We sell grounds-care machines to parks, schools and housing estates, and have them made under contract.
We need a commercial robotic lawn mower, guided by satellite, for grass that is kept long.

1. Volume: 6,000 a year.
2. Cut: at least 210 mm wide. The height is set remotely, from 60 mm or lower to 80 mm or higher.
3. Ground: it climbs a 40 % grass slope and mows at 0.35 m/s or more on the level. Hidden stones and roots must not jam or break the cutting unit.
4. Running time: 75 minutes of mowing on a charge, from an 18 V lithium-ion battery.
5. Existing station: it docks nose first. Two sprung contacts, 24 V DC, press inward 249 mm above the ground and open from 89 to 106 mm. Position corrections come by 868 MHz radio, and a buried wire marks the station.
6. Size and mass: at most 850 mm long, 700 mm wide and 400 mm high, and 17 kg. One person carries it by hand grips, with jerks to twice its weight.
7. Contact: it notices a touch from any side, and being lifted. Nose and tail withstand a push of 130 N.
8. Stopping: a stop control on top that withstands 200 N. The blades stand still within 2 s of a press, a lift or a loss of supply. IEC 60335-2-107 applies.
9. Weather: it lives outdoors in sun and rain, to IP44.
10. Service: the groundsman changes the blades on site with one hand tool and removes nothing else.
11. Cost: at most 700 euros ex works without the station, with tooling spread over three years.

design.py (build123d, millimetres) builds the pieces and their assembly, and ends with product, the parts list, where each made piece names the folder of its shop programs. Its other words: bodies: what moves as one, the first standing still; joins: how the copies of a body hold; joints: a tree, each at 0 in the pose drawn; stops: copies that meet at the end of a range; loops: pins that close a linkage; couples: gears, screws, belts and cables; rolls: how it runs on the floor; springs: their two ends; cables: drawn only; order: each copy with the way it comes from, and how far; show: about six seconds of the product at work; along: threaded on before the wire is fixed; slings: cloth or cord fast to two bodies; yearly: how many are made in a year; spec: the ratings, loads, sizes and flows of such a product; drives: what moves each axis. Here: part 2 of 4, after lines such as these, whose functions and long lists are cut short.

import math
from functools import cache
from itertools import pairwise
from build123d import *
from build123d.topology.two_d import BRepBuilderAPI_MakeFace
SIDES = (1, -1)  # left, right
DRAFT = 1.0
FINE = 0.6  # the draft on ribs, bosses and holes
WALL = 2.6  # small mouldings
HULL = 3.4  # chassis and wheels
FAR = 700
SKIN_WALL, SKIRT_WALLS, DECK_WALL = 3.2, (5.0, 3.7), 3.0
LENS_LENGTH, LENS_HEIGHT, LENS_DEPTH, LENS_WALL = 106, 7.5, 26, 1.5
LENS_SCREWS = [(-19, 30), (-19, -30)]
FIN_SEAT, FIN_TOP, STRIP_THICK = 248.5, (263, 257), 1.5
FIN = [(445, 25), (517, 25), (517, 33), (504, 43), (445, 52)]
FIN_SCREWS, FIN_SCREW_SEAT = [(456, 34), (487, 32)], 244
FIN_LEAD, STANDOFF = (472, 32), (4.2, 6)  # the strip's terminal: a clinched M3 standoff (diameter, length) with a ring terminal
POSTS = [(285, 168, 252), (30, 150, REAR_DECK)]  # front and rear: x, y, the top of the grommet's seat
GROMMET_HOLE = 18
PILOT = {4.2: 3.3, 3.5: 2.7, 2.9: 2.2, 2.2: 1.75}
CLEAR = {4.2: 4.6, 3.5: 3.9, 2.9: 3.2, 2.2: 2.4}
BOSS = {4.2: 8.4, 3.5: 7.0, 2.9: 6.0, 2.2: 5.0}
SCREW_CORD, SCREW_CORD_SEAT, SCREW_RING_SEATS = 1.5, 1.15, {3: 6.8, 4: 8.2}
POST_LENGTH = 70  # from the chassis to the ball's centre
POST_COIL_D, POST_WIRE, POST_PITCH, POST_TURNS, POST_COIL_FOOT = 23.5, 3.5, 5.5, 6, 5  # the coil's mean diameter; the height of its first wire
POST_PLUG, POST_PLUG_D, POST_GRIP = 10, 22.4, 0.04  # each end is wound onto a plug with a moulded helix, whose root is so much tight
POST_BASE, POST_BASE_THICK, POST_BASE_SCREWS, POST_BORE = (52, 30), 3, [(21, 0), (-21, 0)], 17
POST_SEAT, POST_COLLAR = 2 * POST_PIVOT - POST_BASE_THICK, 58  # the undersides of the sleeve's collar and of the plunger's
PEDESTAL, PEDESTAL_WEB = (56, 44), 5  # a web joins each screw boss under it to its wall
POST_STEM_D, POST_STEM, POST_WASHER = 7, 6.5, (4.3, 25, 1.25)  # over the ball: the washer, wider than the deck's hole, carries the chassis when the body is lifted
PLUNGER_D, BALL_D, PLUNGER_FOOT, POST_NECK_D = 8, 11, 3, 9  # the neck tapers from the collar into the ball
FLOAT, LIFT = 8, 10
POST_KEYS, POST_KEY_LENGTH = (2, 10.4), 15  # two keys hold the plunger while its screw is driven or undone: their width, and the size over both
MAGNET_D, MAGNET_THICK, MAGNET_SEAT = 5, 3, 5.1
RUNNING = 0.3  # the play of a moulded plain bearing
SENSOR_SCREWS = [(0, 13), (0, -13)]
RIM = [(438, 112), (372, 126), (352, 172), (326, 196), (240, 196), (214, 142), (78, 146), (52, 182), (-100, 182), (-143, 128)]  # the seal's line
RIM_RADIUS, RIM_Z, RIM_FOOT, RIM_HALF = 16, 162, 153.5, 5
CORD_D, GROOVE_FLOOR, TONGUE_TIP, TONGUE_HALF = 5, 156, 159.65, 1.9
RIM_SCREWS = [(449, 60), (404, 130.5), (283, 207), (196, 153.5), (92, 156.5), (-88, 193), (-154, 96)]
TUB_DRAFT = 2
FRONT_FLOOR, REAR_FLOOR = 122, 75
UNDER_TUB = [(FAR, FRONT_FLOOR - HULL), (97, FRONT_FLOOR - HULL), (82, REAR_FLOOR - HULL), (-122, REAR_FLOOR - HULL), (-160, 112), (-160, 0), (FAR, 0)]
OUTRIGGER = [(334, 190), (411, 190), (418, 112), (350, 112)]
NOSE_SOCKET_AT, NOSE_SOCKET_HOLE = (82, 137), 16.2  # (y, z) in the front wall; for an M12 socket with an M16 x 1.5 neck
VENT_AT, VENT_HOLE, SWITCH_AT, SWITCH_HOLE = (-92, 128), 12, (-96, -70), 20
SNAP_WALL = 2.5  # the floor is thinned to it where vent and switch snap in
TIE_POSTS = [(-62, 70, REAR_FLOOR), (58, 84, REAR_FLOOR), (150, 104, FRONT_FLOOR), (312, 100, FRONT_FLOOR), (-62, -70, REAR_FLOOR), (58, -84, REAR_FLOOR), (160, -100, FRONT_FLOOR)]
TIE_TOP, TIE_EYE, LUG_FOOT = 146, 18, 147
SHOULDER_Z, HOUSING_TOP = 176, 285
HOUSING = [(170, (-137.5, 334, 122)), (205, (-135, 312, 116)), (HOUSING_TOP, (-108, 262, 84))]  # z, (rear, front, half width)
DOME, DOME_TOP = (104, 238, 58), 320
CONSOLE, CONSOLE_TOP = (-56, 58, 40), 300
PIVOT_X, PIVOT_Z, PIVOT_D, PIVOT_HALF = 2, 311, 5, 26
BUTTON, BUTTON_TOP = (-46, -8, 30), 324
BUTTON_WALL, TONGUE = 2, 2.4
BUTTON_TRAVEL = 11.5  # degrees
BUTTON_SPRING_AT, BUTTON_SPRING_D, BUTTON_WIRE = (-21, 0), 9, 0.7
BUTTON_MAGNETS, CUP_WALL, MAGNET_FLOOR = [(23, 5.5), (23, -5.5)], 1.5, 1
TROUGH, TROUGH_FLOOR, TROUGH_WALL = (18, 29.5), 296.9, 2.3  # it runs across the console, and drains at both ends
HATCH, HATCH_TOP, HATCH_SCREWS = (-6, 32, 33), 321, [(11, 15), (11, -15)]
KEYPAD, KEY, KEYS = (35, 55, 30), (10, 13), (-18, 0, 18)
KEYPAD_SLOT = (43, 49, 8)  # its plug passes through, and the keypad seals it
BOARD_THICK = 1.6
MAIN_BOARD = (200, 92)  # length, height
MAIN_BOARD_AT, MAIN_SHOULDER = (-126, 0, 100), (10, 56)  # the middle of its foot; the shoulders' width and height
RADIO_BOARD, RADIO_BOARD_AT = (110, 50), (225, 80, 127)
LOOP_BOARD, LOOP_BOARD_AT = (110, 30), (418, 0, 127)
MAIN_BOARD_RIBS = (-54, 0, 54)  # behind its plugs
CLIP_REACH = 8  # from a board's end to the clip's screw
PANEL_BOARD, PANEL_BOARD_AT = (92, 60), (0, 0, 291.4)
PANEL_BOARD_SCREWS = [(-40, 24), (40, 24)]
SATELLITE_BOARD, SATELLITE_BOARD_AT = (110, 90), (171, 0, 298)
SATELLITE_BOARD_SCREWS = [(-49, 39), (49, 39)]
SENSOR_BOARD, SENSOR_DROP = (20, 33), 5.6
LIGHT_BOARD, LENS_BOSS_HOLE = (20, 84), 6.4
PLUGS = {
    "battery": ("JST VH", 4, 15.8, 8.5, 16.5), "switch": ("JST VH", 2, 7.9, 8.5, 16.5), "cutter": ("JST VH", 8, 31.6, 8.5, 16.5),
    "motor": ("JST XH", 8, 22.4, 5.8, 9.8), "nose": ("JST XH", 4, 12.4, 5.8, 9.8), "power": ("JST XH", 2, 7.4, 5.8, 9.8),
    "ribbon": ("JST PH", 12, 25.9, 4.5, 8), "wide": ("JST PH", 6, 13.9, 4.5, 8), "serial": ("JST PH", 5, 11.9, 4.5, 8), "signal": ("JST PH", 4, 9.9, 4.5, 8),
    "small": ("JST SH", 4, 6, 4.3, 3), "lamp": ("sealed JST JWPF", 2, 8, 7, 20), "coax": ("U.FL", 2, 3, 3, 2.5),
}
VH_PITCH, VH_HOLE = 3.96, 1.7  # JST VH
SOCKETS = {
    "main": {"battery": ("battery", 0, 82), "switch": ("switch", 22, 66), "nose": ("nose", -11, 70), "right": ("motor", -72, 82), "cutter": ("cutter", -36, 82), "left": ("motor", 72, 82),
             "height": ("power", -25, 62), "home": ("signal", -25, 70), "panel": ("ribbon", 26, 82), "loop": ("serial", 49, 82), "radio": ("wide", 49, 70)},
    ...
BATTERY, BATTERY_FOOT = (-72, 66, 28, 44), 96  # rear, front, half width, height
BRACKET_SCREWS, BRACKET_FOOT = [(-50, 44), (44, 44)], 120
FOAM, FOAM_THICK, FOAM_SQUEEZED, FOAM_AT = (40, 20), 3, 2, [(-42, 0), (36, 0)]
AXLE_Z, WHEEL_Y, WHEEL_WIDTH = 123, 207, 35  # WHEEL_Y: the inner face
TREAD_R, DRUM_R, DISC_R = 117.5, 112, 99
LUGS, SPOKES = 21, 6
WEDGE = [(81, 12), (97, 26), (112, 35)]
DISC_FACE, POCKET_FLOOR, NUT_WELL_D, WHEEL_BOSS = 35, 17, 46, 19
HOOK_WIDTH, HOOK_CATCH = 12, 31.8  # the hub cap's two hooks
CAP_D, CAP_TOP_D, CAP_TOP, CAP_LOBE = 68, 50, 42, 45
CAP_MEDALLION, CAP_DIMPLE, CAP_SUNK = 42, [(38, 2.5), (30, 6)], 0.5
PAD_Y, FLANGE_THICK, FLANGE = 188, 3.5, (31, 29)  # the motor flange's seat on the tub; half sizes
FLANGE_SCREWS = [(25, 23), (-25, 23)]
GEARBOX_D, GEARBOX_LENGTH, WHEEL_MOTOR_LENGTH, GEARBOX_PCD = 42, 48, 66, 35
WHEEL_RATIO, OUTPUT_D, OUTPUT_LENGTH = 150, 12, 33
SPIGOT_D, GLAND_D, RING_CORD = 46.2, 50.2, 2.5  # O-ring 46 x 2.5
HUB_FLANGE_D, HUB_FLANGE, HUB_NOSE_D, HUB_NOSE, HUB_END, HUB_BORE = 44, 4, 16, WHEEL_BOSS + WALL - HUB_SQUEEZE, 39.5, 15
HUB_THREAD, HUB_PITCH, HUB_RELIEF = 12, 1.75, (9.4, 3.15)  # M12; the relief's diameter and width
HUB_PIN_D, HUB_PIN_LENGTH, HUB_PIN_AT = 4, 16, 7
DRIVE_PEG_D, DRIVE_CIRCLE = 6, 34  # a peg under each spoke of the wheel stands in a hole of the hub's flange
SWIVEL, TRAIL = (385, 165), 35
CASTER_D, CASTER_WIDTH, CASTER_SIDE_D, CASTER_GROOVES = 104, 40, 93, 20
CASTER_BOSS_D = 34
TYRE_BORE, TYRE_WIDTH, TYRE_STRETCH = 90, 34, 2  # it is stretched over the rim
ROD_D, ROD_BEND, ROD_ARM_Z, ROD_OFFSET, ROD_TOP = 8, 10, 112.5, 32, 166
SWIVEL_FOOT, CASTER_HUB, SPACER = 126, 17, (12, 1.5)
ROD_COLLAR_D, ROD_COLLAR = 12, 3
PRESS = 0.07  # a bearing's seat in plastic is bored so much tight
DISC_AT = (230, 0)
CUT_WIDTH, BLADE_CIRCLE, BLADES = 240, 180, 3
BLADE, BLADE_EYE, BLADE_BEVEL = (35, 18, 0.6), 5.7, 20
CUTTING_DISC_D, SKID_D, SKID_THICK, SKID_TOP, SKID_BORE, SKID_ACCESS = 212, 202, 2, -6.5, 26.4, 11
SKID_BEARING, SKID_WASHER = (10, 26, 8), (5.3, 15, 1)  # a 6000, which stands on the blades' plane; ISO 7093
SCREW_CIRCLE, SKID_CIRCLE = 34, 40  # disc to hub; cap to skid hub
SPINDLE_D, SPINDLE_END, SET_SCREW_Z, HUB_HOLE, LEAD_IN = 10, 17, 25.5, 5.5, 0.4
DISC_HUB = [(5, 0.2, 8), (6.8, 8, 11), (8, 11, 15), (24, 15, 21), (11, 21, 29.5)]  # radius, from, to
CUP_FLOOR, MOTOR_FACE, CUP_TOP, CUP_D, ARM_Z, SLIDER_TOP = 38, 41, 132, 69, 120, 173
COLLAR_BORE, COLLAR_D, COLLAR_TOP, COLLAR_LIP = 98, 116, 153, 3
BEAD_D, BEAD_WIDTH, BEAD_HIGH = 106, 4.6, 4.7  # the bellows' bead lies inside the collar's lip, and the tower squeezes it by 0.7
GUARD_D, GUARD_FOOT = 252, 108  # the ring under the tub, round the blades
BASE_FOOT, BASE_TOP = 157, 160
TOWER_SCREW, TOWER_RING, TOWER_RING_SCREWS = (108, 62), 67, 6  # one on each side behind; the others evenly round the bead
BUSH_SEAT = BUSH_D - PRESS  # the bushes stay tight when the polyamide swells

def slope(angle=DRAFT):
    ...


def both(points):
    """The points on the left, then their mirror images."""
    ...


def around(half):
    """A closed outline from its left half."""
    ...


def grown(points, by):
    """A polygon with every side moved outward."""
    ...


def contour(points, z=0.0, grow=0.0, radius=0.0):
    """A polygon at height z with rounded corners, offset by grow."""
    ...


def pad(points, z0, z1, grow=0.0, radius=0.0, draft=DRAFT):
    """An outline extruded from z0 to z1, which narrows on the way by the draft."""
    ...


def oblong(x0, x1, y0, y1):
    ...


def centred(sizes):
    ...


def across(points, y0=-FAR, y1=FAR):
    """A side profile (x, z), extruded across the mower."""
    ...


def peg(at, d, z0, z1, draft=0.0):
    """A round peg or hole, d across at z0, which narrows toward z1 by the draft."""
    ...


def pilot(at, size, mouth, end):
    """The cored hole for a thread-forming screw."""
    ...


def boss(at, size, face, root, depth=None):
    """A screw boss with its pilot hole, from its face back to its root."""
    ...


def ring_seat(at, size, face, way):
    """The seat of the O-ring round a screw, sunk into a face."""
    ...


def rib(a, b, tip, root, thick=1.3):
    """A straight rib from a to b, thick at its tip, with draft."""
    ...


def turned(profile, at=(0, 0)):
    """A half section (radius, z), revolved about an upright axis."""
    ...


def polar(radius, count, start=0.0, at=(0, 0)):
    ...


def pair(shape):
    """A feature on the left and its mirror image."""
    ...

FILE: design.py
def fin_body(wall):
    """A fin, bevelled on its outer side, with its top flush with the nose; with a wall, the room in it."""
    (x0, y0), (x1, _), (_, y1), (x2, y2), (_, y3) = FIN
    foot, (rear, front) = FIN_SEAT + STRIP_THICK, FIN_TOP
    crown = [(x0, y0), (x1 - 4, y0), (x1 - 4, y1 - 1), (x2 - 4, y2 - 5), (x0, y3 - 6)]
    body = Solid.make_loft([contour(p, z, g - wall, 2.5) for p, z, g in ((FIN, foot, 0), (FIN, foot + 3.5, -0.1), (crown, rear + 1, -0.3))], ruled=True)
    return body & across([(x0 - 2, foot - 1), (x1 + 2, foot - 1), (x1 + 2, front - wall), (x0 - 2, rear - wall)])


def make_fin_left():
    foot = FIN_SEAT + STRIP_THICK
    with BuildPart() as fin:
        add(fin_body(0))
        add(fin_body(2).cut(*(peg(p, BOSS[2.9], foot, FIN_TOP[0], -DRAFT) for p in FIN_SCREWS)), mode=Mode.SUBTRACT)
        add([pilot(p, 2.9, foot, foot + 7.5) for p in FIN_SCREWS], mode=Mode.SUBTRACT)
    return fin.part


def make_fin_right():
    with BuildPart() as fin:
        add(make_fin_left())
        mirror(about=Plane.XZ, mode=Mode.REPLACE)
    return fin.part


def strip_outline():
    """Its outer edge stands proud of fin and nose, and the station's contact spring slides on it."""
    (x0, y0), _, _, (x1, y1), (_, y2) = FIN
    return [(x0 + 2, y0 + 0.5), (x1 - 3, y0 + 0.5), (x1 - 3, y1 + 1.5), (x0 + 2, y2 + 0.8)]


def make_charging_strip():
    with BuildPart() as strip:
        add(pad(strip_outline(), 0, STRIP_THICK, radius=2, draft=0))
        add([*(peg(p, CLEAR[2.9], 0, STRIP_THICK) for p in FIN_SCREWS), peg(FIN_LEAD, STANDOFF[0], 0, STRIP_THICK)], mode=Mode.SUBTRACT)
    return strip.part


# ================================================================ shell posts
def make_grommet():
    """Its origin is the ball's centre, in the middle of the deck; the plunger's stem passes through its crown."""
    r, deck, neck, stem, crown = GROMMET_HOLE / 2, DECK_WALL / 2, 4.4, POST_STEM_D / 2 + 0.2, POST_STEM - 0.3
    with BuildPart() as grommet:
        add(turned([(stem, crown), (6, crown), (r + 1.5, deck + 1), (r + 1.5, deck), (r, deck), (r, -deck), (r + 5, -deck), (r + 5, -deck - 2.2), (r - 0.8, -deck - 2.4), (r - 1, -6.5), (neck + 1.8, -6.5), (neck, -4), (neck, 0), (stem, 0)]))
        Sphere(BALL_D / 2 + 0.05, mode=Mode.SUBTRACT)
    return grommet.part


def winding(d, wire, foot, turns):
    """A round wire along a right-handed helix of the post spring's pitch, which starts on +x."""
    path = Edge.make_helix(POST_PITCH, POST_PITCH * turns, d / 2, (0, 0, foot))
    return Solid.sweep(Face(Wire.make_circle(wire / 2, Plane(path @ 0, z_dir=path % 0))), Wire([path]), is_frenet=True)


def plug_groove(first):
    """Two turns of the groove that the spring is wound into, from this turn of the spring on."""
    return [winding(POST_COIL_D + 2 * POST_GRIP + 0.1, POST_WIRE + 0.1, POST_COIL_FOOT + k * POST_PITCH, 1) for k in (first, first + 1)]


def make_post_spring():
    with BuildPart() as spring:
        add(winding(POST_COIL_D, POST_WIRE, POST_COIL_FOOT, POST_TURNS))
    return spring.part


def foot_drain():
    """The channel under a post's foot, which drains its bore."""
    return pad(oblong(-4, 4, -POST_BASE[1], POST_BASE[1]), 0, 1.4, draft=10)


def make_post_foot():
    r, top = POST_PLUG_D / 2, POST_BASE_THICK + POST_PLUG
    with BuildPart() as foot:
        add(turned([(0, 1), (r, 1), (r, top - 1), (r - 1, top), (0, top)]))
        for turn in plug_groove(0):
            add(turn, mode=Mode.SUBTRACT)
        add(pad(flat(POST_BASE), 0, POST_BASE_THICK, radius=10))
        add([peg((0, 0), POST_BORE + 0.3, 0, top, FINE), foot_drain()], mode=Mode.SUBTRACT)
        add([peg(p, CLEAR[3.5], 0, POST_BASE_THICK) for p in POST_BASE_SCREWS], mode=Mode.SUBTRACT)
    return foot.part


def make_post_sleeve():
    bore, r, seat, rim = (PLUNGER_D + RUNNING) / 2, POST_PLUG_D / 2, POST_SEAT, (POST_COIL_D + POST_WIRE) / 2
    foot = seat - POST_PLUG
    with BuildPart() as sleeve:
        add(turned([(0, foot), (r - 1, foot), (r, foot + 1), (r, seat + 1), (0, seat + 1)]))
        for turn in plug_groove(POST_TURNS - 2):
            add(turn, mode=Mode.SUBTRACT)
        add(turned([(0, seat), (rim, seat), (rim - 0.1, seat + 2.5), (bore + 3.3, seat + 3), (bore + 2.9, POST_COLLAR), (0, POST_COLLAR)]))
        add(turned([(bore + 1.8, foot), (POST_BORE / 2, foot), (POST_BORE / 2 - 0.15, seat), (bore + 1.95, seat)]), mode=Mode.SUBTRACT)
        add(turned([(0, foot), (bore + 0.5, foot), (bore + 0.1, foot + 0.4), (bore, seat), (bore + 0.17, POST_COLLAR - 0.4), (bore + 0.55, POST_COLLAR), (0, POST_COLLAR)]), mode=Mode.SUBTRACT)
        add(pad(flat(POST_KEYS), POST_COLLAR - POST_KEY_LENGTH - 1, POST_COLLAR, RUNNING / 2, 0.3, -FINE), mode=Mode.SUBTRACT)
    return sleeve.part


def clip_seat():
    return POST_SEAT - POST_PLUG - LIFT - 0.7


def plunger_profile():
    r, z, stem, top = PLUNGER_D / 2, clip_seat(), POST_STEM_D / 2, POST_LENGTH + POST_STEM
    return [(0, PLUNGER_FOOT), (r - 0.5, PLUNGER_FOOT), (r, PLUNGER_FOOT + 0.5), (r, z - 0.1), (3, z - 0.1), (3, z + 0.7), (r, z + 0.7), (r, POST_COLLAR), (7.5, POST_COLLAR), (7.5, POST_COLLAR + 2), (POST_NECK_D / 2, POST_COLLAR + 2.5), (stem, POST_LENGTH - stem), (stem, top), (0, top)]


def plunger_bores(past=0.0):
    """It is cored from both ends; the lower core forms the magnet's seat, the upper one the screw's pilot hole."""
    seat, web, top, mouth = PLUNGER_FOOT + MAGNET_THICK, POST_COLLAR - 10, POST_LENGTH + POST_STEM, (PILOT[3.5] + 0.2) / 2
    lower = turned([(0, PLUNGER_FOOT - past), (MAGNET_SEAT / 2, PLUNGER_FOOT - past), (MAGNET_SEAT / 2, seat), (2.1, seat), (1.7, web), (0, web)])
    upper = turned([(0, web + 3), (mouth - 0.25, web + 3), (mouth, top), (mouth, top + 1 + past), (0, top + 1 + past)])
    return [lower, upper]


def make_post_plunger():
    with BuildPart() as plunger:
        add(turned(plunger_profile()))
        with Locations((0, 0, POST_LENGTH)):
            Sphere(BALL_D / 2)
        lead_in = POST_COLLAR - POST_KEY_LENGTH + 1
        add([pad(flat(POST_KEYS), lead_in, POST_COLLAR, radius=0.3, draft=0), pad(flat(POST_KEYS), lead_in, lead_in - 1, radius=0.3, draft=20)])
        add(plunger_bores(), mode=Mode.SUBTRACT)
    return plunger.part


def post_feet():
    return [(x, y, deck - DECK_WALL / 2 - POST_LENGTH) for x, y, deck in both(POSTS)]


def post_sensors():
    """The sensor boards' places under the pedestals, each with its plug inward."""
    return [Pos(x, y, z - HULL - SENSOR_DROP - BOARD_THICK) * Rot(0, 0, -math.copysign(90, y)) for x, y, z in post_feet()]


def post_sensor_screws():
    return [tuple((place * Pos(*p)).position) for place in post_sensors() for p in SENSOR_SCREWS]


# ================================================================ chassis
def pillar(at, top, floor, d=9.4, depth=15):
    """A tall screw boss on a floor, and the holes that core it from both ends."""
    cores = [pilot(at, 4.2, top + 1, top - depth)]
    under = top - depth - 2.2
    if under > floor + 4:
        cores.append(peg(at, d - 4 + 2 * slope() * (top - floor), floor - 4, under, DRAFT))
    return peg(at, d, top, floor - 1, -DRAFT), cores


def upright_boards():
    """Each upright board: its place, its length, the height of its clips, the floor under it."""
    stand = lambda at, turn: Pos(*at) * Rot(0, 0, turn) * Rot(90, 0, 0)
    return [(stand(MAIN_BOARD_AT, 90), MAIN_BOARD[0], MAIN_SHOULDER[1], REAR_FLOOR), (stand(RADIO_BOARD_AT, 180), *RADIO_BOARD, FRONT_FLOOR), (stand(LOOP_BOARD_AT, -90), *LOOP_BOARD, FRONT_FLOOR)]


def clip_places():
    """The clips' screws, each with its +x toward its board."""
    return [place * Pos(s * (length / 2 + CLIP_REACH), high, BOARD_THICK / 2) * Rot(-90, 0, 0) * Rot(0, 0, 90 + 90 * s) for place, length, high, _ in upright_boards() for s in SIDES]


def axle(side, y=0.0):
    """A frame on the rear axle, with its z pointing outward."""
    return Pos(0, side * y, AXLE_Z) * Rot(-side * 90, 0, 0)


def rim_band(inner, outer, z0, z1, draft=DRAFT):
    """A band along the seal's line, which narrows from z0 to z1."""
    return pad(around(RIM), z0, z1, outer, RIM_RADIUS, draft) - pad(around(RIM), z0, z1, inner, RIM_RADIUS, -draft)


def lug_webs(lugs, z0, z1, thick):
    """Webs from the rim out to its lugs."""
    line = contour(around(RIM), 0, RIM_HALF - 1.6, RIM_RADIUS)
    feet = [(p, line.closest_points(Vertex(*p, 0))[0]) for p in lugs]
    return [rib(p, (q.X, q.Y), z0, z1, thick) for p, q in feet]


def tub_body(wall):
    top = RIM_Z + 1 if wall else RIM_FOOT + 1
    return pad(around(RIM), top, 60, HULL - RIM_HALF - wall + (top - RIM_FOOT) * slope(TUB_DRAFT), RIM_RADIUS, TUB_DRAFT) - across(grown(UNDER_TUB, wall))


def outrigger():
    """The ribbed bracket that carries the left caster's swivel."""
    plate, clear = RIM_FOOT + HULL, pad(around(RIM), 100, 170, RIM_HALF - 1.2, RIM_RADIUS, 0)
    tray = pad(OUTRIGGER, RIM_Z, SWIVEL_FOOT + 6, radius=20).cut(pad(OUTRIGGER, RIM_Z, plate, -2.4, 20), pad(OUTRIGGER, SWIVEL_FOOT + 6, RIM_FOOT, -2.4, 20))
    spokes = [rib(SWIVEL, p, tip, root, 1.5) for p in polar(23.5, 3, -30, SWIVEL) + polar(23.5, 3, 30, SWIVEL) for tip, root in ((RIM_Z - 1, plate - 1), (SWIVEL_FOOT + 8, RIM_FOOT + 1))]
    tube = [peg(SWIVEL, 27, SWIVEL_FOOT, RIM_FOOT + 1, -FINE), peg(SWIVEL, 27.2, RIM_Z, RIM_FOOT + 1, -DRAFT)]
    below = pad(OUTRIGGER, 100, RIM_FOOT + 0.5, 5, draft=0) - tub_body(HULL / 2)
    return (tray.fuse(*spokes, *tube) & (pad(OUTRIGGER, RIM_FOOT + 0.5, 170, 5, draft=0) - clear).fuse(below)).clean()


def tower_screws():
    return both([TOWER_SCREW]) + polar(TOWER_RING, TOWER_RING_SCREWS, 30, DISC_AT)


def in_tub_wall(x, y, z, bearing):
    """A frame on the inner face of the tub's wall, under this point of the seal's line, with its z pointing out through the wall."""
    return Pos(x, y, z) * Rot(0, 0, bearing) * Pos(-RIM_HALF - (RIM_FOOT - z) * slope(TUB_DRAFT), 0) * Rot(0, 90 + TUB_DRAFT, 0) * Rot(0, 0, 90)


def nose_socket_place():
    return in_tub_wall(RIM[0][0], *NOSE_SOCKET_AT, 0)

def make_tub():
    seat = 11 - PRESS / 2
    floors = [f for *_, f in upright_boards() for _ in SIDES]
    pillars = [pillar(p, BASE_FOOT, FRONT_FLOOR) for p in tower_screws()] + [pillar(p, BRACKET_FOOT, REAR_FLOOR) for p in both(BRACKET_SCREWS)]
    pillars += [pillar(tuple(c.position), c.position.Z, floor) for c, floor in zip(clip_places(), floors)] + [pillar(p, TIE_TOP, p[2], depth=9) for p in TIE_POSTS]
    with BuildPart() as tub:
        add(tub_body(0))
        add(pad(around(RIM), RIM_Z, RIM_FOOT, RIM_HALF, RIM_RADIUS))
        add(tub_body(HULL), mode=Mode.SUBTRACT)
        # rim screws and caster outriggers
        add(pair(outrigger()))
        lugs = both(RIM_SCREWS)
        add([peg(p, BOSS[4.2] + 0.6, RIM_Z, LUG_FOOT, DRAFT) for p in lugs] + lug_webs(lugs, RIM_FOOT, RIM_Z, 2.4))
        add([pilot(p, 4.2, RIM_Z, LUG_FOOT) for p in lugs], mode=Mode.SUBTRACT)
        add(rim_band(-CORD_D / 2 - 0.2, CORD_D / 2 + 0.2, RIM_Z, GROOVE_FLOOR), mode=Mode.SUBTRACT)
        add([turned([(0, RIM_Z), (seat + 0.4, RIM_Z), (seat, RIM_Z - 0.5), (seat, RIM_Z - 7), (9.7, RIM_Z - 7), (9.4, SWIVEL_FOOT + 7), (seat, SWIVEL_FOOT + 7), (seat, SWIVEL_FOOT + 0.5), (seat + 0.4, SWIVEL_FOOT), (0, SWIVEL_FOOT)], p) for p in both([SWIVEL])], mode=Mode.SUBTRACT)
        # seats of the wheel motors
        for side in SIDES:
            seats = [peg((0, 0), GLAND_D + 4.6, 0, -16, -DRAFT), *(peg(p, BOSS[3.5], 0, -16, -DRAFT) for p in both(FLANGE_SCREWS)), *(rib((x * 0.75, y * 0.75), (x, y), 0, -16, 1.8) for x, y in both(FLANGE_SCREWS))]
            add([axle(side, PAD_Y) * s - tub_body(HULL / 2) for s in seats])
            bore = turned([(0, 0), (GLAND_D / 2 + 0.4, 0), (GLAND_D / 2, -0.6), (GLAND_D / 2, -3.4), (SPIGOT_D / 2 + 0.3, -3.4), (SPIGOT_D / 2 + 0.1, -18), (0, -18)])
            add([axle(side, PAD_Y) * s for s in (bore, *(pilot(p, 3.5, 0, -10.2) for p in both(FLANGE_SCREWS)))], mode=Mode.SUBTRACT)
        # the collar round the cutting motor
        add(peg(DISC_AT, COLLAR_D, COLLAR_TOP + COLLAR_LIP, FRONT_FLOOR - 1, -TUB_DRAFT))
        add(peg(DISC_AT, BEAD_D + BEAD_WIDTH + 1, COLLAR_TOP, COLLAR_TOP + COLLAR_LIP, -5), mode=Mode.SUBTRACT)
        add([peg(DISC_AT, COLLAR_D - 2 * HULL, COLLAR_TOP - HULL, FRONT_FLOOR - 4, -TUB_DRAFT), peg(DISC_AT, COLLAR_BORE, COLLAR_TOP - 4, COLLAR_TOP)], mode=Mode.SUBTRACT)
        add(peg(DISC_AT, GUARD_D, GUARD_FOOT, FRONT_FLOOR - 2, -DRAFT) - peg(DISC_AT, GUARD_D - 4, GUARD_FOOT, FRONT_FLOOR - 2, DRAFT))
        # ribs: across the floors, beside the motors, under the battery, under the boards
        ribs = [rib((x, s * y0), (x, s * y1), FRONT_FLOOR + 14, FRONT_FLOOR - 1) for s in SIDES for x, y0, y1 in ((306, 0, 92), (176, 92, 139))]
        ribs += [across([(x - 0.9, REAR_FLOOR - 1), (x + 0.9, REAR_FLOOR - 1), (x + 0.55, 108), (x - 0.55, 108)], *sorted((s * 110, s * 177))) for s in SIDES for x in (-36, 36)]
        x0, x1, half, _ = BATTERY
        for x in (x0 + 10, (x0 + x1) / 2, x1 - 10):
            ribs += [rib((x, -half - 7), (x, half + 7), BATTERY_FOOT, REAR_FLOOR - 1), *(rib((x, s * (half + 0.4)), (x, s * (half + 6)), BATTERY_FOOT + 12, BATTERY_FOOT - 1, 1.0) for s in SIDES)]
        ribs += [rib((x, -16), (x, 16), BATTERY_FOOT + 12, REAR_FLOOR - 1) for x in (x0 - 1, x1 + 1)]
        ribs += [rib((RIM[-1][0] - 2, y), (MAIN_BOARD_AT[0], y), RIM_FOOT + 1, REAR_FLOOR - 1) & pad(centred((-FAR, MAIN_BOARD_AT[0] - 0.1, FAR)), 0, FAR, draft=0) for y in MAIN_BOARD_RIBS]
        slots = []
        for place, length, _, floor in upright_boards():
            for s in SIDES:
                a, b = ((place * Pos(s * (length / 2 - 14), 0, z)).position for z in (-4, BOARD_THICK + 4))
                ribs.append(rib(tuple(a), tuple(b), a.Z + 4, floor - 1, 1.6))
                slots.append(place * Pos(s * (length / 2 - 14), 3, BOARD_THICK / 2) * Solid.make_box(6, 6, BOARD_THICK + 0.2, Plane((-3, -3, -BOARD_THICK / 2 - 0.1))))
        add([r & tub_body(HULL / 2) for r in ribs] + [p - across(grown(UNDER_TUB, HULL / 2)) for p, _ in pillars])
        add(slots + [c for _, cores in pillars for c in cores], mode=Mode.SUBTRACT)
        # openings: vent and main switch in the floor, the body's socket in the front wall
        for p, d in ((VENT_AT, VENT_HOLE), (SWITCH_AT, SWITCH_HOLE)):
            add([peg(p, d, REAR_FLOOR - HULL, REAR_FLOOR), peg(p, d + 5, REAR_FLOOR - HULL + SNAP_WALL, REAR_FLOOR, -30)], mode=Mode.SUBTRACT)
        add(nose_socket_place() * Rot(-TUB_DRAFT, 0, 0) * peg((0, 0), NOSE_SOCKET_HOLE, -1, HULL + 1, -DRAFT), mode=Mode.SUBTRACT)
    return tub.part


def lid_body(wall):
    """The upper chassis with its housing, antenna dome, console and the posts' pedestals; with a wall, the room in it."""
    foot = RIM_Z - 1 if wall else RIM_Z + 1
    parts = [Solid.make_loft([contour(centred(s), z - wall * (z == HOUSING_TOP), -wall * (0.7 if z == HOUSING_TOP else 1.05), 34) for z, s in HOUSING], ruled=True)]
    parts += [pad(centred(s), HOUSING_TOP - 8, top - wall, -wall, r, 6) for s, top, r in ((DOME, DOME_TOP, 18), (CONSOLE, CONSOLE_TOP, 10))]
    parts += [Pos(x, y) * pad(flat(PEDESTAL), z - wall, SHOULDER_Z - 6, -wall, 12, -3) for x, y, z in post_feet()]
    return pad(around(RIM), foot, SHOULDER_Z - wall, -1.6 - wall, RIM_RADIUS, 3).fuse(*parts)


def board_screws(at, screws):
    return [(at[0] + x, at[1] + y) for x, y in screws]


def make_upper_chassis():
    with BuildPart() as lid:
        add(lid_body(0))
        add(pad(around(RIM), RIM_Z, RIM_Z + 3, RIM_HALF, RIM_RADIUS))
        add([peg(p, 10, RIM_Z, RIM_Z + 3, DRAFT) for p in both(RIM_SCREWS)] + lug_webs(both(RIM_SCREWS), RIM_Z + 3, RIM_Z, 8))
        add(lid_body(HULL), mode=Mode.SUBTRACT)
        add(rim_band(-TONGUE_HALF, TONGUE_HALF, RIM_Z + 0.5, TONGUE_TIP, 3))
        add([peg(p, CLEAR[4.2], RIM_Z, RIM_Z + 3) for p in both(RIM_SCREWS)], mode=Mode.SUBTRACT)
        # blind bosses for the posts' feet, and bosses for the boards
        for x, y, z in post_feet():
            add([peg(p, BOSS[3.5], z - 13, z - 1, -FINE) for p in board_screws((x, y), POST_BASE_SCREWS)])
            add([rib((x + dx, y), (x + math.copysign(PEDESTAL[0] / 2 - HULL / 2, dx), y), z - 13, z - 1, PEDESTAL_WEB) for dx, _ in POST_BASE_SCREWS])
            add([pilot(p, 3.5, z, z - 11) for p in board_screws((x, y), POST_BASE_SCREWS)], mode=Mode.SUBTRACT)
        add([boss(p, 2.2, p[2] + BOARD_THICK, p[2] + BOARD_THICK + SENSOR_DROP + 0.5) for p in post_sensor_screws()])
        face, corners = PANEL_BOARD_AT[2] + BOARD_THICK, board_screws(PANEL_BOARD_AT, both(PANEL_BOARD_SCREWS))
        add([peg(p, BOSS[2.2], face, CONSOLE_TOP - 1, -FINE) for p in corners])
        add([pilot(p, 2.2, face, face + 5.5) for p in corners], mode=Mode.SUBTRACT)
        add([boss(p, 2.9, SATELLITE_BOARD_AT[2] + BOARD_THICK, DOME_TOP - HULL + 0.5) for p in board_screws(SATELLITE_BOARD_AT, both(SATELLITE_BOARD_SCREWS))])
        # the stop button's pivot seats, rest, trough and spring peg, the hatch's screws, the keypad's tail
        for s in SIDES:
            add(rib((PIVOT_X - 5, s * (PIVOT_HALF - 2.5)), (PIVOT_X + 5, s * (PIVOT_HALF - 2.5)), PIVOT_Z + PIVOT_D / 2, CONSOLE_TOP - 1, 3))
        heel = Vector(BUTTON[0] - PIVOT_X, 0, 0).rotate(Axis.Y, -BUTTON_TRAVEL) + Vector(PIVOT_X, 0, PIVOT_Z)
        add(rib((heel.X, -12), (heel.X, 12), heel.Z, CONSOLE_TOP - 1, 2.4))
        add(pad(centred((*TROUGH, CONSOLE[2] - 6)), TROUGH_FLOOR - TROUGH_WALL, CONSOLE_TOP - 1, TROUGH_WALL, draft=-3))
        add(pad(centred((*TROUGH, CONSOLE[2] + 5)), TROUGH_FLOOR, CONSOLE_TOP, draft=-3), mode=Mode.SUBTRACT)
        seat = (PIVOT_D + RUNNING) / 2
        bar = Solid.make_cylinder(seat, 80, Plane((PIVOT_X, -40, PIVOT_Z), z_dir=(0, 1, 0)))
        add([bar, pad(oblong(PIVOT_X - seat, PIVOT_X + seat, -40, 40), PIVOT_Z, PIVOT_Z + 5, draft=-3)], mode=Mode.SUBTRACT)
        add(peg(BUTTON_SPRING_AT, 7.4, CONSOLE_TOP - 1, CONSOLE_TOP + 3, 3) - peg(BUTTON_SPRING_AT, 4, CONSOLE_TOP, CONSOLE_TOP + 3))
        add([*(peg(p, CLEAR[2.9], CONSOLE_TOP - HULL, CONSOLE_TOP) for p in HATCH_SCREWS), pad(centred(KEYPAD_SLOT), CONSOLE_TOP, CONSOLE_TOP - HULL, radius=1)], mode=Mode.SUBTRACT)
        add([ring_seat(p, 3, CONSOLE_TOP, -1) for p in HATCH_SCREWS], mode=Mode.SUBTRACT)
        # stiffening ribs under the nose
        add([rib((345, s * y), (420, s * y), SHOULDER_Z - 9, SHOULDER_Z - 1) for s in SIDES for y in (22, 70)])
    return lid.part


def make_cord_seal():
    with BuildPart() as cord:
        path = contour(around(RIM), GROOVE_FLOOR + CORD_D / 2, 0, RIM_RADIUS)
        with BuildSketch(Plane(path @ 0, z_dir=path % 0)):
            Circle(CORD_D / 2)
        sweep(path=path)
    return cord.part


def make_board_clip():
    """It stands on a pillar, and its two cheeks take the board's edge."""
    with BuildPart() as clip:
        add(pad(oblong(-5, CLIP_REACH + 5, -5, 5), 0, 2.5, radius=2))
        add([rib((CLIP_REACH - 0.5, s * 2), (CLIP_REACH + 3, s * 2), -3, 0.5, 2.1) for s in SIDES])
        add(rib((CLIP_REACH - 0.8, -2), (CLIP_REACH - 0.8, 2), -3, 0.5, 1.2))
        add(peg((0, 0), CLEAR[4.2], 0, 2.5), mode=Mode.SUBTRACT)
    return clip.part


def bracket_hat(wall):
    """The battery bracket's section, drawn along the battery."""
    _, _, half, high = BATTERY
    top = BATTERY_FOOT + high + FOAM_SQUEEZED
    section = [(half + 0.4 + wall, top + wall), (half + 2.4 + wall, BRACKET_FOOT + wall), (80, BRACKET_FOOT + wall), (80, 100)]
    return Solid.extrude(Face(Wire.make_polygon([(-100, y, z) for y, z in section + [(-y, z) for y, z in section[::-1]]])), (200, 0, 0))


def make_battery_bracket():
    x0, x1, _, high = BATTERY
    top = BATTERY_FOOT + high + FOAM_SQUEEZED + WALL
    (rear, y), (front, _) = BRACKET_SCREWS
    plan = [(x1 - 2, 12), (front + 11, 12), (front + 11, y + 8), (front - 11, y + 8), (front - 11, 12), (8, 12), (8, 26), (-14, 26), (-14, 12), (rear + 11, 12), (rear + 11, y + 8), (rear - 11, y + 8), (rear - 11, 12), (x0 + 2, 12)]
    with BuildPart() as bracket:
        add(bracket_hat(WALL))
        add(bracket_hat(0), mode=Mode.SUBTRACT)
        add(pad(around(plan), BRACKET_FOOT - 1, top + 1, radius=3), mode=Mode.INTERSECT)
        add([rib((x0 + 5, s * 9.5), (x1 - 5, s * 9.5), top + 5, top - 1, 1.5) for s in SIDES])
        add([peg((-3, 0), 13, top - 4, top), *(peg(p, CLEAR[4.2], BRACKET_FOOT, BRACKET_FOOT + WALL) for p in both(BRACKET_SCREWS))], mode=Mode.SUBTRACT)
    return bracket.part


# ================================================================ stop button
def button_body(wall):
    x0, x1, half = BUTTON
    levels = ((PIVOT_Z, centred(BUTTON)), (BUTTON_TOP - 7 - wall / 3, oblong(x0 + 0.6, x1 - 0.6, 0.6 - half, half - 0.6)), (BUTTON_TOP - wall, oblong(x0 + 8, x1 - 3, 4 - half, half - 4)))
    return Solid.make_loft([contour(p, z, -wall, 5) for z, p in levels], ruled=True)


def make_stop_button():
    (x, y), r = BUTTON_MAGNETS[0], MAGNET_D / 2 + CUP_WALL
    with BuildPart() as button:
        add(button_body(0))
        add([pad(oblong(BUTTON[1] - 1.5, PIVOT_X, -18, 18), PIVOT_Z, PIVOT_Z + TONGUE), pad(centred((PIVOT_X - 1, x + r + 0.2, y + r + 0.2)), PIVOT_Z, PIVOT_Z + TONGUE, radius=r)])
        add(button_body(BUTTON_WALL), mode=Mode.SUBTRACT)
        add(Solid.make_cylinder(PIVOT_D / 2, 2 * PIVOT_HALF, Plane((PIVOT_X, -PIVOT_HALF, PIVOT_Z), z_dir=(0, 1, 0))))
        ceiling = BUTTON_TOP - BUTTON_WALL
        add(peg(BUTTON_SPRING_AT, 7.4, ceiling + 1, ceiling - 3, 3) - peg(BUTTON_SPRING_AT, 4, ceiling - 3, ceiling))
        # the magnets lie on the floors of two cups, so that they can't drop out
        add([peg(p, 2 * r, PIVOT_Z, TROUGH_FLOOR, FINE) for p in BUTTON_MAGNETS])
        add([peg(p, MAGNET_SEAT, TROUGH_FLOOR + MAGNET_FLOOR, PIVOT_Z + TONGUE, -FINE) for p in BUTTON_MAGNETS], mode=Mode.SUBTRACT)
    return button.part


def make_button_spring():
    with BuildPart() as spring:
        add(peg((0, 0), BUTTON_SPRING_D, 0, BUTTON_TOP - BUTTON_WALL - CONSOLE_TOP))
        add(peg((0, 0), BUTTON_SPRING_D - 2 * BUTTON_WIRE, 0, BUTTON_TOP - BUTTON_WALL - CONSOLE_TOP), mode=Mode.SUBTRACT)
    return spring.part


def hatch_body(wall):
    return Solid.make_loft([contour(centred(HATCH), z, g - wall, 8) for z, g in ((CONSOLE_TOP, 0), (HATCH_TOP - 3 - wall / 2, -0.6), (HATCH_TOP - wall, -3.5))], ruled=True)


def hatch_notch():
    """The way for the button's tongue."""
    return pad(oblong(HATCH[0] - 1, HATCH[0] + 4, -18.8, 18.8), CONSOLE_TOP, PIVOT_Z + TONGUE + 0.6)


def make_console_hatch():
    with BuildPart() as hatch:
        add(hatch_body(0))
        add(hatch_body(2), mode=Mode.SUBTRACT)
        add(hatch_notch(), mode=Mode.SUBTRACT)
        add([peg(p, SCREW_RING_SEATS[3] + 1.4, CONSOLE_TOP, HATCH_TOP - 1.5, -FINE) - pilot(p, 2.9, CONSOLE_TOP, HATCH_TOP) for p in HATCH_SCREWS])
        add([rib((PIVOT_X - 4, s * (PIVOT_HALF - 2.5)), (PIVOT_X + 4, s * (PIVOT_HALF - 2.5)), PIVOT_Z + (PIVOT_D + RUNNING) / 2, HATCH_TOP - 1, 1.4) for s in SIDES])
        add([rib((PIVOT_X - 4, s * (PIVOT_HALF + 1.1)), (PIVOT_X + 4, s * (PIVOT_HALF + 1.1)), PIVOT_Z - 2, HATCH_TOP - 1, 1.3) for s in SIDES])
    return hatch.part


def make_keypad():
    with BuildPart() as keypad:
        add(pad(centred(KEYPAD), 0, 1, radius=3, draft=0))
        add([Pos((KEYPAD[0] + KEYPAD[1]) / 2, y) * pad(flat(KEY), 1, 1.6, radius=3, draft=45) for y in KEYS])
    return keypad.part


# ================================================================ boards
def bare_board(outline, holes=(), d=CLEAR[2.9]):
    with BuildPart() as board:
        add(pad(outline, 0, BOARD_THICK, draft=0))
        for p in holes:
            add(peg(p, d, 0, BOARD_THICK), mode=Mode.SUBTRACT)
    return board.part


def flat(size):
    return oblong(-size[0] / 2, size[0] / 2, -size[1] / 2, size[1] / 2)


def standing(size):
    return oblong(-size[0] / 2, size[0] / 2, 0, size[1])


def main_outline():
    half, (wide, high) = MAIN_BOARD[0] / 2, MAIN_SHOULDER
    right = [(half, 0), (half, high), (half - wide, high + wide), (half - wide, MAIN_BOARD[1])]
    right.insert(2, (half - wide + 4, high))
    return right + [(-x, y) for x, y in right[::-1]]


def make_main_board():
    """With the holes for the heavy plugs' pins."""
    pins = [(x + VH_PITCH * (k - (PLUGS[kind][1] - 1) / 2), y) for kind, x, y in SOCKETS["main"].values() if PLUGS[kind][0] == "JST VH" for k in range(PLUGS[kind][1])]
    return bare_board(main_outline(), pins, VH_HOLE)


def make_radio_board():
    return bare_board(standing(RADIO_BOARD))


def make_loop_board():
    return bare_board(standing(LOOP_BOARD))


def make_panel_board():
    return bare_board(flat(PANEL_BOARD), both(PANEL_BOARD_SCREWS), CLEAR[2.2])


def make_satellite_board():
    return bare_board(flat(SATELLITE_BOARD), both(SATELLITE_BOARD_SCREWS))


def make_sensor_board():
    return bare_board(flat(SENSOR_BOARD), SENSOR_SCREWS, CLEAR[2.2])


def light_outline():
    return oblong(2 - LENS_DEPTH, 2 - LENS_DEPTH + LIGHT_BOARD[0] - 0.6, -LIGHT_BOARD[1] / 2, LIGHT_BOARD[1] / 2)


def make_light_board():
    return bare_board(light_outline(), LENS_SCREWS, LENS_BOSS_HOLE)


# ================================================================ drive wheels: z runs outward along the axle
def make_motor_flange():
    """Its origin is the seat on the tub, where the gearbox's face lies too."""
    seat, lip = 12 - PRESS / 2, 7.5
    with BuildPart() as flange:
        add(pad(oblong(-FLANGE[0], FLANGE[0], -FLANGE[1], FLANGE[1]), 0, FLANGE_THICK, radius=6))
        add(turned([(GEARBOX_D / 2 + 0.1, 0.5), (SPIGOT_D / 2, 0.5), (SPIGOT_D / 2, -5), (SPIGOT_D / 2 - 0.6, -6), (GEARBOX_D / 2 + 0.5, -6), (GEARBOX_D / 2 + 0.1, -5.4)]))
        add(peg((0, 0), 28.8, FLANGE_THICK - 1, lip + 7, DRAFT))
        add([rib(a, b, FLANGE_THICK + 3, FLANGE_THICK - 1, 2) for a, b in zip(polar(13, 4), polar(27, 4))])
        add(turned([(0, 0), (seat + 0.4, 0), (seat, 0.5), (seat, 6), (10, 6), (10, lip), (11, lip), (11, lip + 6.4), (11.4, lip + 7), (0, lip + 7)]), mode=Mode.SUBTRACT)
        add([ring_seat(p, 3, 0, 1) for p in polar(GEARBOX_PCD / 2, 4, 45)], mode=Mode.SUBTRACT)
        add([*(peg(p, 3.2, 0, FLANGE_THICK) for p in polar(GEARBOX_PCD / 2, 4, 45)), *(peg(p, CLEAR[3.5], 0, FLANGE_THICK) for p in both(FLANGE_SCREWS))], mode=Mode.SUBTRACT)
    return flange.part


def make_wheel_hub():
    """Its origin is the face that the wheel bears on."""
    r, flange, m, (neck, relief), bore = HUB_NOSE_D / 2, HUB_FLANGE_D / 2, HUB_THREAD / 2, HUB_RELIEF, OUTPUT_D / 2
    with BuildPart() as hub:
        add(turned([(0, -HUB_FLANGE), (flange - LEAD_IN, -HUB_FLANGE), (flange, LEAD_IN - HUB_FLANGE), (flange, -LEAD_IN), (flange - LEAD_IN, 0), (r, 0), (r, HUB_NOSE - LEAD_IN), (r - LEAD_IN, HUB_NOSE),
                    (neck / 2, HUB_NOSE), (neck / 2, HUB_NOSE + relief), (m, HUB_NOSE + relief), (m, HUB_END - m + neck / 2), (neck / 2, HUB_END), (0, HUB_END)]))
        add(turned([(0, -HUB_FLANGE), (bore + LEAD_IN, -HUB_FLANGE), (bore, LEAD_IN - HUB_FLANGE), (bore, HUB_BORE), (0, HUB_BORE + bore * slope(20))]), mode=Mode.SUBTRACT)
        with Locations((0, 0, HUB_PIN_AT)):
            Cylinder(HUB_PIN_D / 2, 2 * HUB_NOSE_D, rotation=(0, 90, 0), mode=Mode.SUBTRACT)
        add([peg(p, DRIVE_PEG_D, -HUB_FLANGE, 0) for p in polar(DRIVE_CIRCLE / 2, SPOKES)], mode=Mode.SUBTRACT)
    return hub.part


def wedge(z0, z1, grow, draft=DRAFT):
    (x0, y0), (x1, y1), _ = WEDGE
    return pad(around([(x0, y0), (2 * x1 - x0, 2 * y1 - y0)]), z0, z1, grow, draft=draft)


def drive_pegs():
    r, tip = DRIVE_PEG_D / 2 - 0.05, 0.2 - HUB_FLANGE
    return [turned([(0, 0), (r, 0), (r - 0.04, tip + 0.5), (r - 0.5, tip), (0, tip)], p) for p in polar(DRIVE_CIRCLE / 2, SPOKES)]


def make_wheel():
    bay = DISC_R + 0.4
    with BuildPart() as wheel:
        add(peg((0, 0), 2 * DRUM_R, 0, WHEEL_WIDTH, FINE))
        add(peg((0, 0), 2 * bay, WHEEL_WIDTH, HULL, DRAFT) - wedge(0, WHEEL_WIDTH, 0.6), mode=Mode.SUBTRACT)
        channel = peg((0, 0), 2 * (DRUM_R - HULL), 0, WHEEL_WIDTH - HULL, FINE)
        add(channel - (peg((0, 0), 2 * (bay + HULL), WHEEL_WIDTH, 0, DRAFT) - wedge(0, WHEEL_WIDTH, 0.6 - HULL)), mode=Mode.SUBTRACT)
        add([rib(a, b, 3, WHEEL_WIDTH - 1) for a, b in zip(polar(bay + 1, 12, 15 + 7), polar(DRUM_R - 1.5, 12, 15 + 7))])
        add(pad(around(WEDGE), WHEEL_WIDTH - 0.5, WHEEL_WIDTH + 0.8, -0.3, draft=10) & peg((0, 0), 2 * DRUM_R - 1, 0, 40))
        # hub with the drive pegs, and a rib under each spoke
        add([peg((0, 0), HUB_NOSE_D + 7.5, WHEEL_BOSS, 1, -DRAFT), *drive_pegs()])
        add([rib(a, b, POCKET_FLOOR, 1, 1.4) for a, b in zip(polar(11, SPOKES), polar(82, 1) + polar(bay + 0.5, SPOKES)[1:])])
        add(peg((0, 0), HUB_NOSE_D + 0.2, WHEEL_BOSS, 0, -0.5), mode=Mode.SUBTRACT)
    return wheel.part


def make_tread():
    middle, tip = WHEEL_WIDTH / 2, AXLE_Z
    lug = [(TREAD_R - 1.5, -3.4), (tip, -1.8), (tip, 1.8), (TREAD_R - 1.5, 3.4)]
    with BuildPart() as tread:
        add(turned([(DRUM_R, 0), (TREAD_R - 0.3, 0), (TREAD_R, middle), (TREAD_R - 0.3, WHEEL_WIDTH), (DRUM_R - WHEEL_WIDTH * slope(FINE), WHEEL_WIDTH)]))
        for row, end in enumerate((WHEEL_WIDTH - 1, 1)):
            add([Rot(0, 0, 60 + 360 * (k + row / 2) / LUGS) * pad(lug, middle, end, -0.02) for k in range(LUGS)])
    return tread.part


def dished(wall):
    """The spoked face; with a wall, the room behind it."""
    well, floor = NUT_WELL_D / 2 + wall, WHEEL_BOSS + WALL - wall
    lip = [(well - 0.2, floor), (well, DISC_FACE - 1 - wall), (well + 0.8, DISC_FACE - wall)]
    edge = [(95.5, DISC_FACE - 0.5), (DISC_R, DISC_FACE - 0.5), (DISC_R, DISC_FACE - 0.5 - WALL), (DISC_R, 5)] if not wall else [(96.5, DISC_FACE - 0.5 - wall), (DISC_R + 2, DISC_FACE - 0.5 - wall), (DISC_R + 2, 4)]
    face = turned([(0, floor), *lip, (40, DISC_FACE - wall), (90 + wall / 3, DISC_FACE - 5 - wall), *edge, (0, edge[-1][1])])
    bowl = turned([(0, POCKET_FLOOR - wall), (79 + wall / 2, POCKET_FLOOR - wall), (97.3 + wall * 1.45, DISC_FACE + 2), (0, DISC_FACE + 2)])
    pocket = Solid.make_loft([contour([(a, 0), (104, -b), (104, b)], z, wall * 1.25, 3) for a, b, z in ((65, 40, POCKET_FLOOR - 4), (34, 53, DISC_FACE + 3))], ruled=True) & bowl
    return face.cut(*(Rot(0, 0, 360 * (k + 0.5) / SPOKES) * pocket for k in range(SPOKES)))


def hook_windows():
    """The windows in the nut's well that the cap's hooks snap into."""
    r = NUT_WELL_D / 2
    return [Rot(0, 0, turn) * pad(oblong(r - 2, r + 5, -HOOK_WIDTH / 2 - 0.8, HOOK_WIDTH / 2 + 0.8), 10, HOOK_CATCH) for turn in (150, 330)]


def disc_notch():
    return wedge(WHEEL_WIDTH + 2, 5, 1.3)


def make_wheel_disc():
    with BuildPart() as disc:
        add(dished(0))
        add(dished(WALL), mode=Mode.SUBTRACT)
        add([disc_notch(), *hook_windows(), peg((0, 0), HUB_NOSE_D + 0.2, 5, 30)], mode=Mode.SUBTRACT)
    return disc.part


def cap_body(wall):
    lobe = around([(CAP_LOBE, 7), (20, 17)])
    parts = [Rot(0, 0, 120 * k) * Solid.make_loft([contour(lobe, DISC_FACE, -wall, 3), contour(around([(CAP_LOBE - 5, 5), (20, 13)]), CAP_TOP - 1.5 - wall, -wall * 0.7, 3)], ruled=True) for k in range(3)]
    return turned([(0, DISC_FACE), (CAP_D / 2 - wall * 1.6, DISC_FACE), (CAP_TOP_D / 2 - wall / 3, CAP_TOP - wall), (0, CAP_TOP - wall)]).fuse(*parts)


def make_hub_cap():
    r = NUT_WELL_D / 2
    barb = turned([(r - 1, CAP_TOP - 1), (r + 0.7, CAP_TOP - 1), (r + 0.6, DISC_FACE), (r - 1, DISC_FACE)]), turned([(r - 1, HOOK_CATCH), (r + 0.5, HOOK_CATCH - 0.3), (r - 0.5, HOOK_CATCH - 3), (r - 1, HOOK_CATCH - 3)])
    with BuildPart() as cap:
        add(cap_body(0))
        add(cap_body(2), mode=Mode.SUBTRACT)
        add(peg((0, 0), CAP_MEDALLION, CAP_TOP, CAP_TOP - CAP_SUNK, 30), mode=Mode.SUBTRACT)
        add([Rot(0, 0, 120 * k) * pad(around(CAP_DIMPLE), CAP_TOP - 1.5, CAP_TOP - 1.5 - CAP_SUNK, radius=1, draft=30) for k in range(3)], mode=Mode.SUBTRACT)
        add(turned([(r - 2.1, CAP_TOP - 1), (r - 0.15, CAP_TOP - 1), (r - 0.3, HOOK_CATCH - 3), (r - 1.95, HOOK_CATCH - 3)]))
        add([s for b in barb for s in (b & pad(oblong(-HOOK_WIDTH / 2, HOOK_WIDTH / 2, -FAR, FAR), CAP_TOP, 20)).solids()])
    return cap.part


# ================================================================ casters
def rod_corners(side):
    """The rod's corner points, about its swivel: down, outward, down and back, then in through the wheel."""
    return [(0, 0, ROD_TOP), (0, 0, ROD_ARM_Z), (0, side * ROD_OFFSET, ROD_ARM_Z), (-TRAIL, side * ROD_OFFSET, CASTER_D / 2), (-TRAIL, -side * (CASTER_HUB + 3), CASTER_D / 2)]


def make_caster_rod_left():
    with BuildPart() as rod:
        with BuildLine() as path:
            FilletPolyline(*rod_corners(1), radius=ROD_BEND)
        with BuildSketch(Plane.XY.offset(ROD_TOP)):
            Circle(ROD_D / 2)
        sweep(path=path.wire())
        chamfer([e for f in rod.faces().filter_by(GeomType.PLANE) for e in f.edges()], LEAD_IN)
    return rod.part


def make_caster_rod_right():
    with BuildPart() as rod:
        add(make_caster_rod_left())
        mirror(about=Plane.XZ, mode=Mode.REPLACE)
    return rod.part


def make_rod_collar():
    """A bearing's shoulder; it is TIG welded to the rod on the side of the bend."""
    return ring(ROD_D, ROD_COLLAR_D, ROD_COLLAR)


def make_swivel_spacer():
    return ring(SPACER[0] - 2 * SPACER[1], SPACER[0], RIM_Z - SWIVEL_FOOT - 14)

def make_caster_half():
    """Two are welded rim to rim at z = 0, inside the tyre."""
    r, half, side, seat, lip, hub = TYRE_BORE / 2, CASTER_WIDTH / 2, CASTER_SIDE_D / 2, 11 - PRESS / 2, TYRE_WIDTH / 2, CASTER_BOSS_D / 2
    with BuildPart() as wheel:
        add(turned([(r - 0.25, 0), (r + 0.1, lip), (side, lip), (side - 0.1, half - 1), (side - 1, half), (side - 3, half), (side - 4, half - 1), (hub + 1.4, half - 1), (hub + 1.2, half - 1.8), (hub + 0.2, half - 1.8), (hub, half - 0.6),
                    (14.5, half - 0.6), (14, CASTER_HUB), (seat + 0.4, CASTER_HUB), (seat, CASTER_HUB - 0.5),
                    (seat, CASTER_HUB - 7), (9.3, CASTER_HUB - 7), (9.5, 0), (12.4, 0), (13.6, half - 7), (16, half - 4), (r - 4.5, half - 4), (r - 3.5, half - 5), (r - 3.1, 0)]))
        add([rib(a, b, 1, half - 2.5) for a, b in zip(polar(12, 6), polar(r - 1.5, 6))])
        for inner, outer, tip, root in ((r - 6, r - 2, 0, half - 2.5), (r - 6, r - 3.25, -2, 0.5)):  # lugs that centre it in the other half
            add([rib(a, b, tip, root) for a, b in zip(polar(inner, 3, 30), polar(outer, 3, 30))])
    return wheel.part


def make_caster_tyre():
    r, bore, half, edge = CASTER_D / 2, (TYRE_BORE - TYRE_STRETCH) / 2, TYRE_WIDTH / 2, CASTER_SIDE_D / 2 + 2
    line = [(edge - 0.6, -half), (r - 1.5, -half / 2), (r - 0.6, 0), (r - 1.5, half / 2), (edge - 0.6, half), (r + 2, half), (r + 2, -half)]
    groove = Solid.extrude(Face(Wire.make_polygon([(x, -0.6, z) for x, z in line])), (0, 1.2, 0))
    with BuildPart() as tyre:
        with BuildSketch(Plane.XZ):
            with BuildLine():
                ThreePointArc((edge, -half), (r, 0), (edge, half))
                Polyline((edge, half), (bore + 0.08, half), (bore - 0.27, 0), (bore + 0.08, -half), (edge, -half))
            make_face()
        revolve(axis=Axis.Z)
        add([Rot(0, 0, 360 * (k + 0.5) / CASTER_GROOVES) * groove for k in range(CASTER_GROOVES)], mode=Mode.SUBTRACT)
    return tyre.part


# ================================================================ cutter: z counts from the blades' plane, about the spindle
def blade_outline():
    length, width, _ = BLADE
    tip = (CUT_WIDTH - BLADE_CIRCLE) / 2
    return oblong(tip - length, tip, -width / 2, width / 2)


def make_blade():
    length, width, thick = BLADE
    land = thick / slope(BLADE_BEVEL)
    with BuildPart() as blade:
        with BuildSketch(Plane.YZ):
            Polygon((-width / 2, 0), (width / 2, 0), (width / 2 - land, thick), (land - width / 2, thick), align=None)
        extrude(amount=length, both=True)
        add(pad(blade_outline(), 0, thick, radius=1, draft=0), mode=Mode.INTERSECT)
        add(peg((0, 0), BLADE_EYE, 0, thick), mode=Mode.SUBTRACT)
    return blade.part


def make_cutting_disc():
    r, pilot = CUTTING_DISC_D / 2, DISC_HUB[2]
    pivots, screws = polar(BLADE_CIRCLE / 2, BLADES), polar(SCREW_CIRCLE / 2, 3, 60)
    with BuildPart() as disc:
        add(turned([(pilot[0] + 0.1, pilot[1]), (30, pilot[1]), (56, 1), (r - 1, 1), (r, 2), (r + 0.4, 13), (r - 2.2, 13), (r - 2.8, 4.2), (56.6, 4.2), (30.6, pilot[2]), (pilot[0] + 0.1, pilot[2])]))
        add([peg(p, 11, 12, 3, -DRAFT) for p in pivots])
        add([rib(a, b, 9, 3, 1.6) for a, b in zip(polar(48, 12, 15), polar(r - 1.5, 12, 15))])
        add(turned([(0, 0), (56, 0), (56, 1), (30, pilot[1]), (0, pilot[1])]), mode=Mode.SUBTRACT)
        add([peg(p, 5, 1, 10) for p in pivots], mode=Mode.SUBTRACT)
        add([turned([(0, pilot[1]), (4.5, pilot[1]), (2.25, pilot[1] + 2.25), (2.25, pilot[2]), (0, pilot[2])], p) for p in screws], mode=Mode.SUBTRACT)
    return disc.part


def disc_hub_sides():
    """Its outline (radius, z), from each end to the flange's rim, with a lead-in on every step."""
    rise = [p for r, z, _ in DISC_HUB[:4] for p in ((r - LEAD_IN, z), (r, z + LEAD_IN))]
    lower = [q for k in range(4) for q in (*rise[2 * k:2 * k + 2], (DISC_HUB[k][0], DISC_HUB[k][2] - LEAD_IN * (k == 3)))]
    (rim, _, top), (r, _, end) = DISC_HUB[3:]
    return lower, [(r - LEAD_IN, end), (r, end - LEAD_IN), (r, top), (rim - LEAD_IN, top), (rim, top - LEAD_IN)]


def make_disc_hub():
    (lower, upper), end, bore = disc_hub_sides(), DISC_HUB[-1][2], SPINDLE_D / 2
    with BuildPart() as hub:
        add(turned([(HUB_HOLE / 2, DISC_HUB[0][1]), *lower, *upper[-2::-1], (bore + LEAD_IN, end), (bore, end - LEAD_IN), (bore, SPINDLE_END), (HUB_HOLE / 2, SPINDLE_END)]))
        add([peg(p, 4, *DISC_HUB[3][1:]) for p in polar(SCREW_CIRCLE / 2, 3, 60)], mode=Mode.SUBTRACT)
        add(Solid.make_cylinder(2, 20, Plane.YZ.shift_origin((0, 0, SET_SCREW_Z))), mode=Mode.SUBTRACT)
    return hub.part


def make_skid_hub():
    _, d, wide = SKID_BEARING
    seat, top = (d - PRESS) / 2, wide + 1.5
    with BuildPart() as hub:
        add([peg((0, 0), d + 6, SKID_TOP, top, DRAFT), peg((0, 0), SKID_CIRCLE + 12, SKID_TOP, SKID_TOP + 3, DRAFT)])
        add([peg(p, BOSS[2.9] + 1, SKID_TOP, 4, DRAFT) for p in polar(SKID_CIRCLE / 2, 3)] + [rib(a, b, 3, SKID_TOP + 1, 2.2) for a, b in zip(polar(d / 2 + 1, 3), polar(SKID_CIRCLE / 2, 3))])
        add(turned([(0, SKID_TOP), (seat + 0.3, SKID_TOP), (seat + 0.2, -0.5), (seat, 0), (seat, wide), (seat - 1.5, wide), (seat - 1.5, top), (0, top)]), mode=Mode.SUBTRACT)
        add([pilot(p, 2.9, SKID_TOP, 4) for p in polar(SKID_CIRCLE / 2, 3)], mode=Mode.SUBTRACT)
    return hub.part


def make_skid_plate():
    with BuildPart() as plate:
        with BuildSketch():
            Circle(SKID_D / 2)
            Circle(SKID_BORE / 2, mode=Mode.SUBTRACT)
            with PolarLocations(SKID_CIRCLE / 2, 3):
                Circle(CLEAR[2.9] / 2, mode=Mode.SUBTRACT)
            with PolarLocations(BLADE_CIRCLE / 2, BLADES):
                Circle(SKID_ACCESS / 2, mode=Mode.SUBTRACT)
        extrude(amount=SKID_THICK)
    return plate.part


def make_skid_cap():
    face, r, seat = SKID_TOP - SKID_THICK, SKID_CIRCLE / 2 + 7, SKID_BEARING[1] / 2
    with BuildPart() as cap:
        add(turned([(0, face - 4.5), (r - 2, face - 4.5), (r, face - 2.5), (r + 0.1, face), (seat - 2, face), (seat - 2.2, face - 2), (0, face - 2)]))
        add(turned([(seat - 2, face), (seat - 0.1, face), (seat - 0.2, 0), (seat - 1.9, 0)]))
        add([c for p in polar(SKID_CIRCLE / 2, 3) for c in (peg(p, 6.4, face - 5, face - 2), peg(p, CLEAR[2.9], face - 3, face))], mode=Mode.SUBTRACT)
    return cap.part


def from_disc(p):
    return (p[0] - DISC_AT[0], p[1] - DISC_AT[1])


def hexagon(at, flats, turn=30):
    return polar(flats / 2 / math.cos(math.radians(30)), 6, turn, at)


def slider_bore():
    """The half section of the bore for two bushes, with a lead-in at each end."""
    r = BUSH_SEAT / 2
    return [(0, ARM_Z), (r + LEAD_IN, ARM_Z), (r, ARM_Z + LEAD_IN), (r, SLIDER_TOP - LEAD_IN), (r + LEAD_IN, SLIDER_TOP), (0, SLIDER_TOP)]
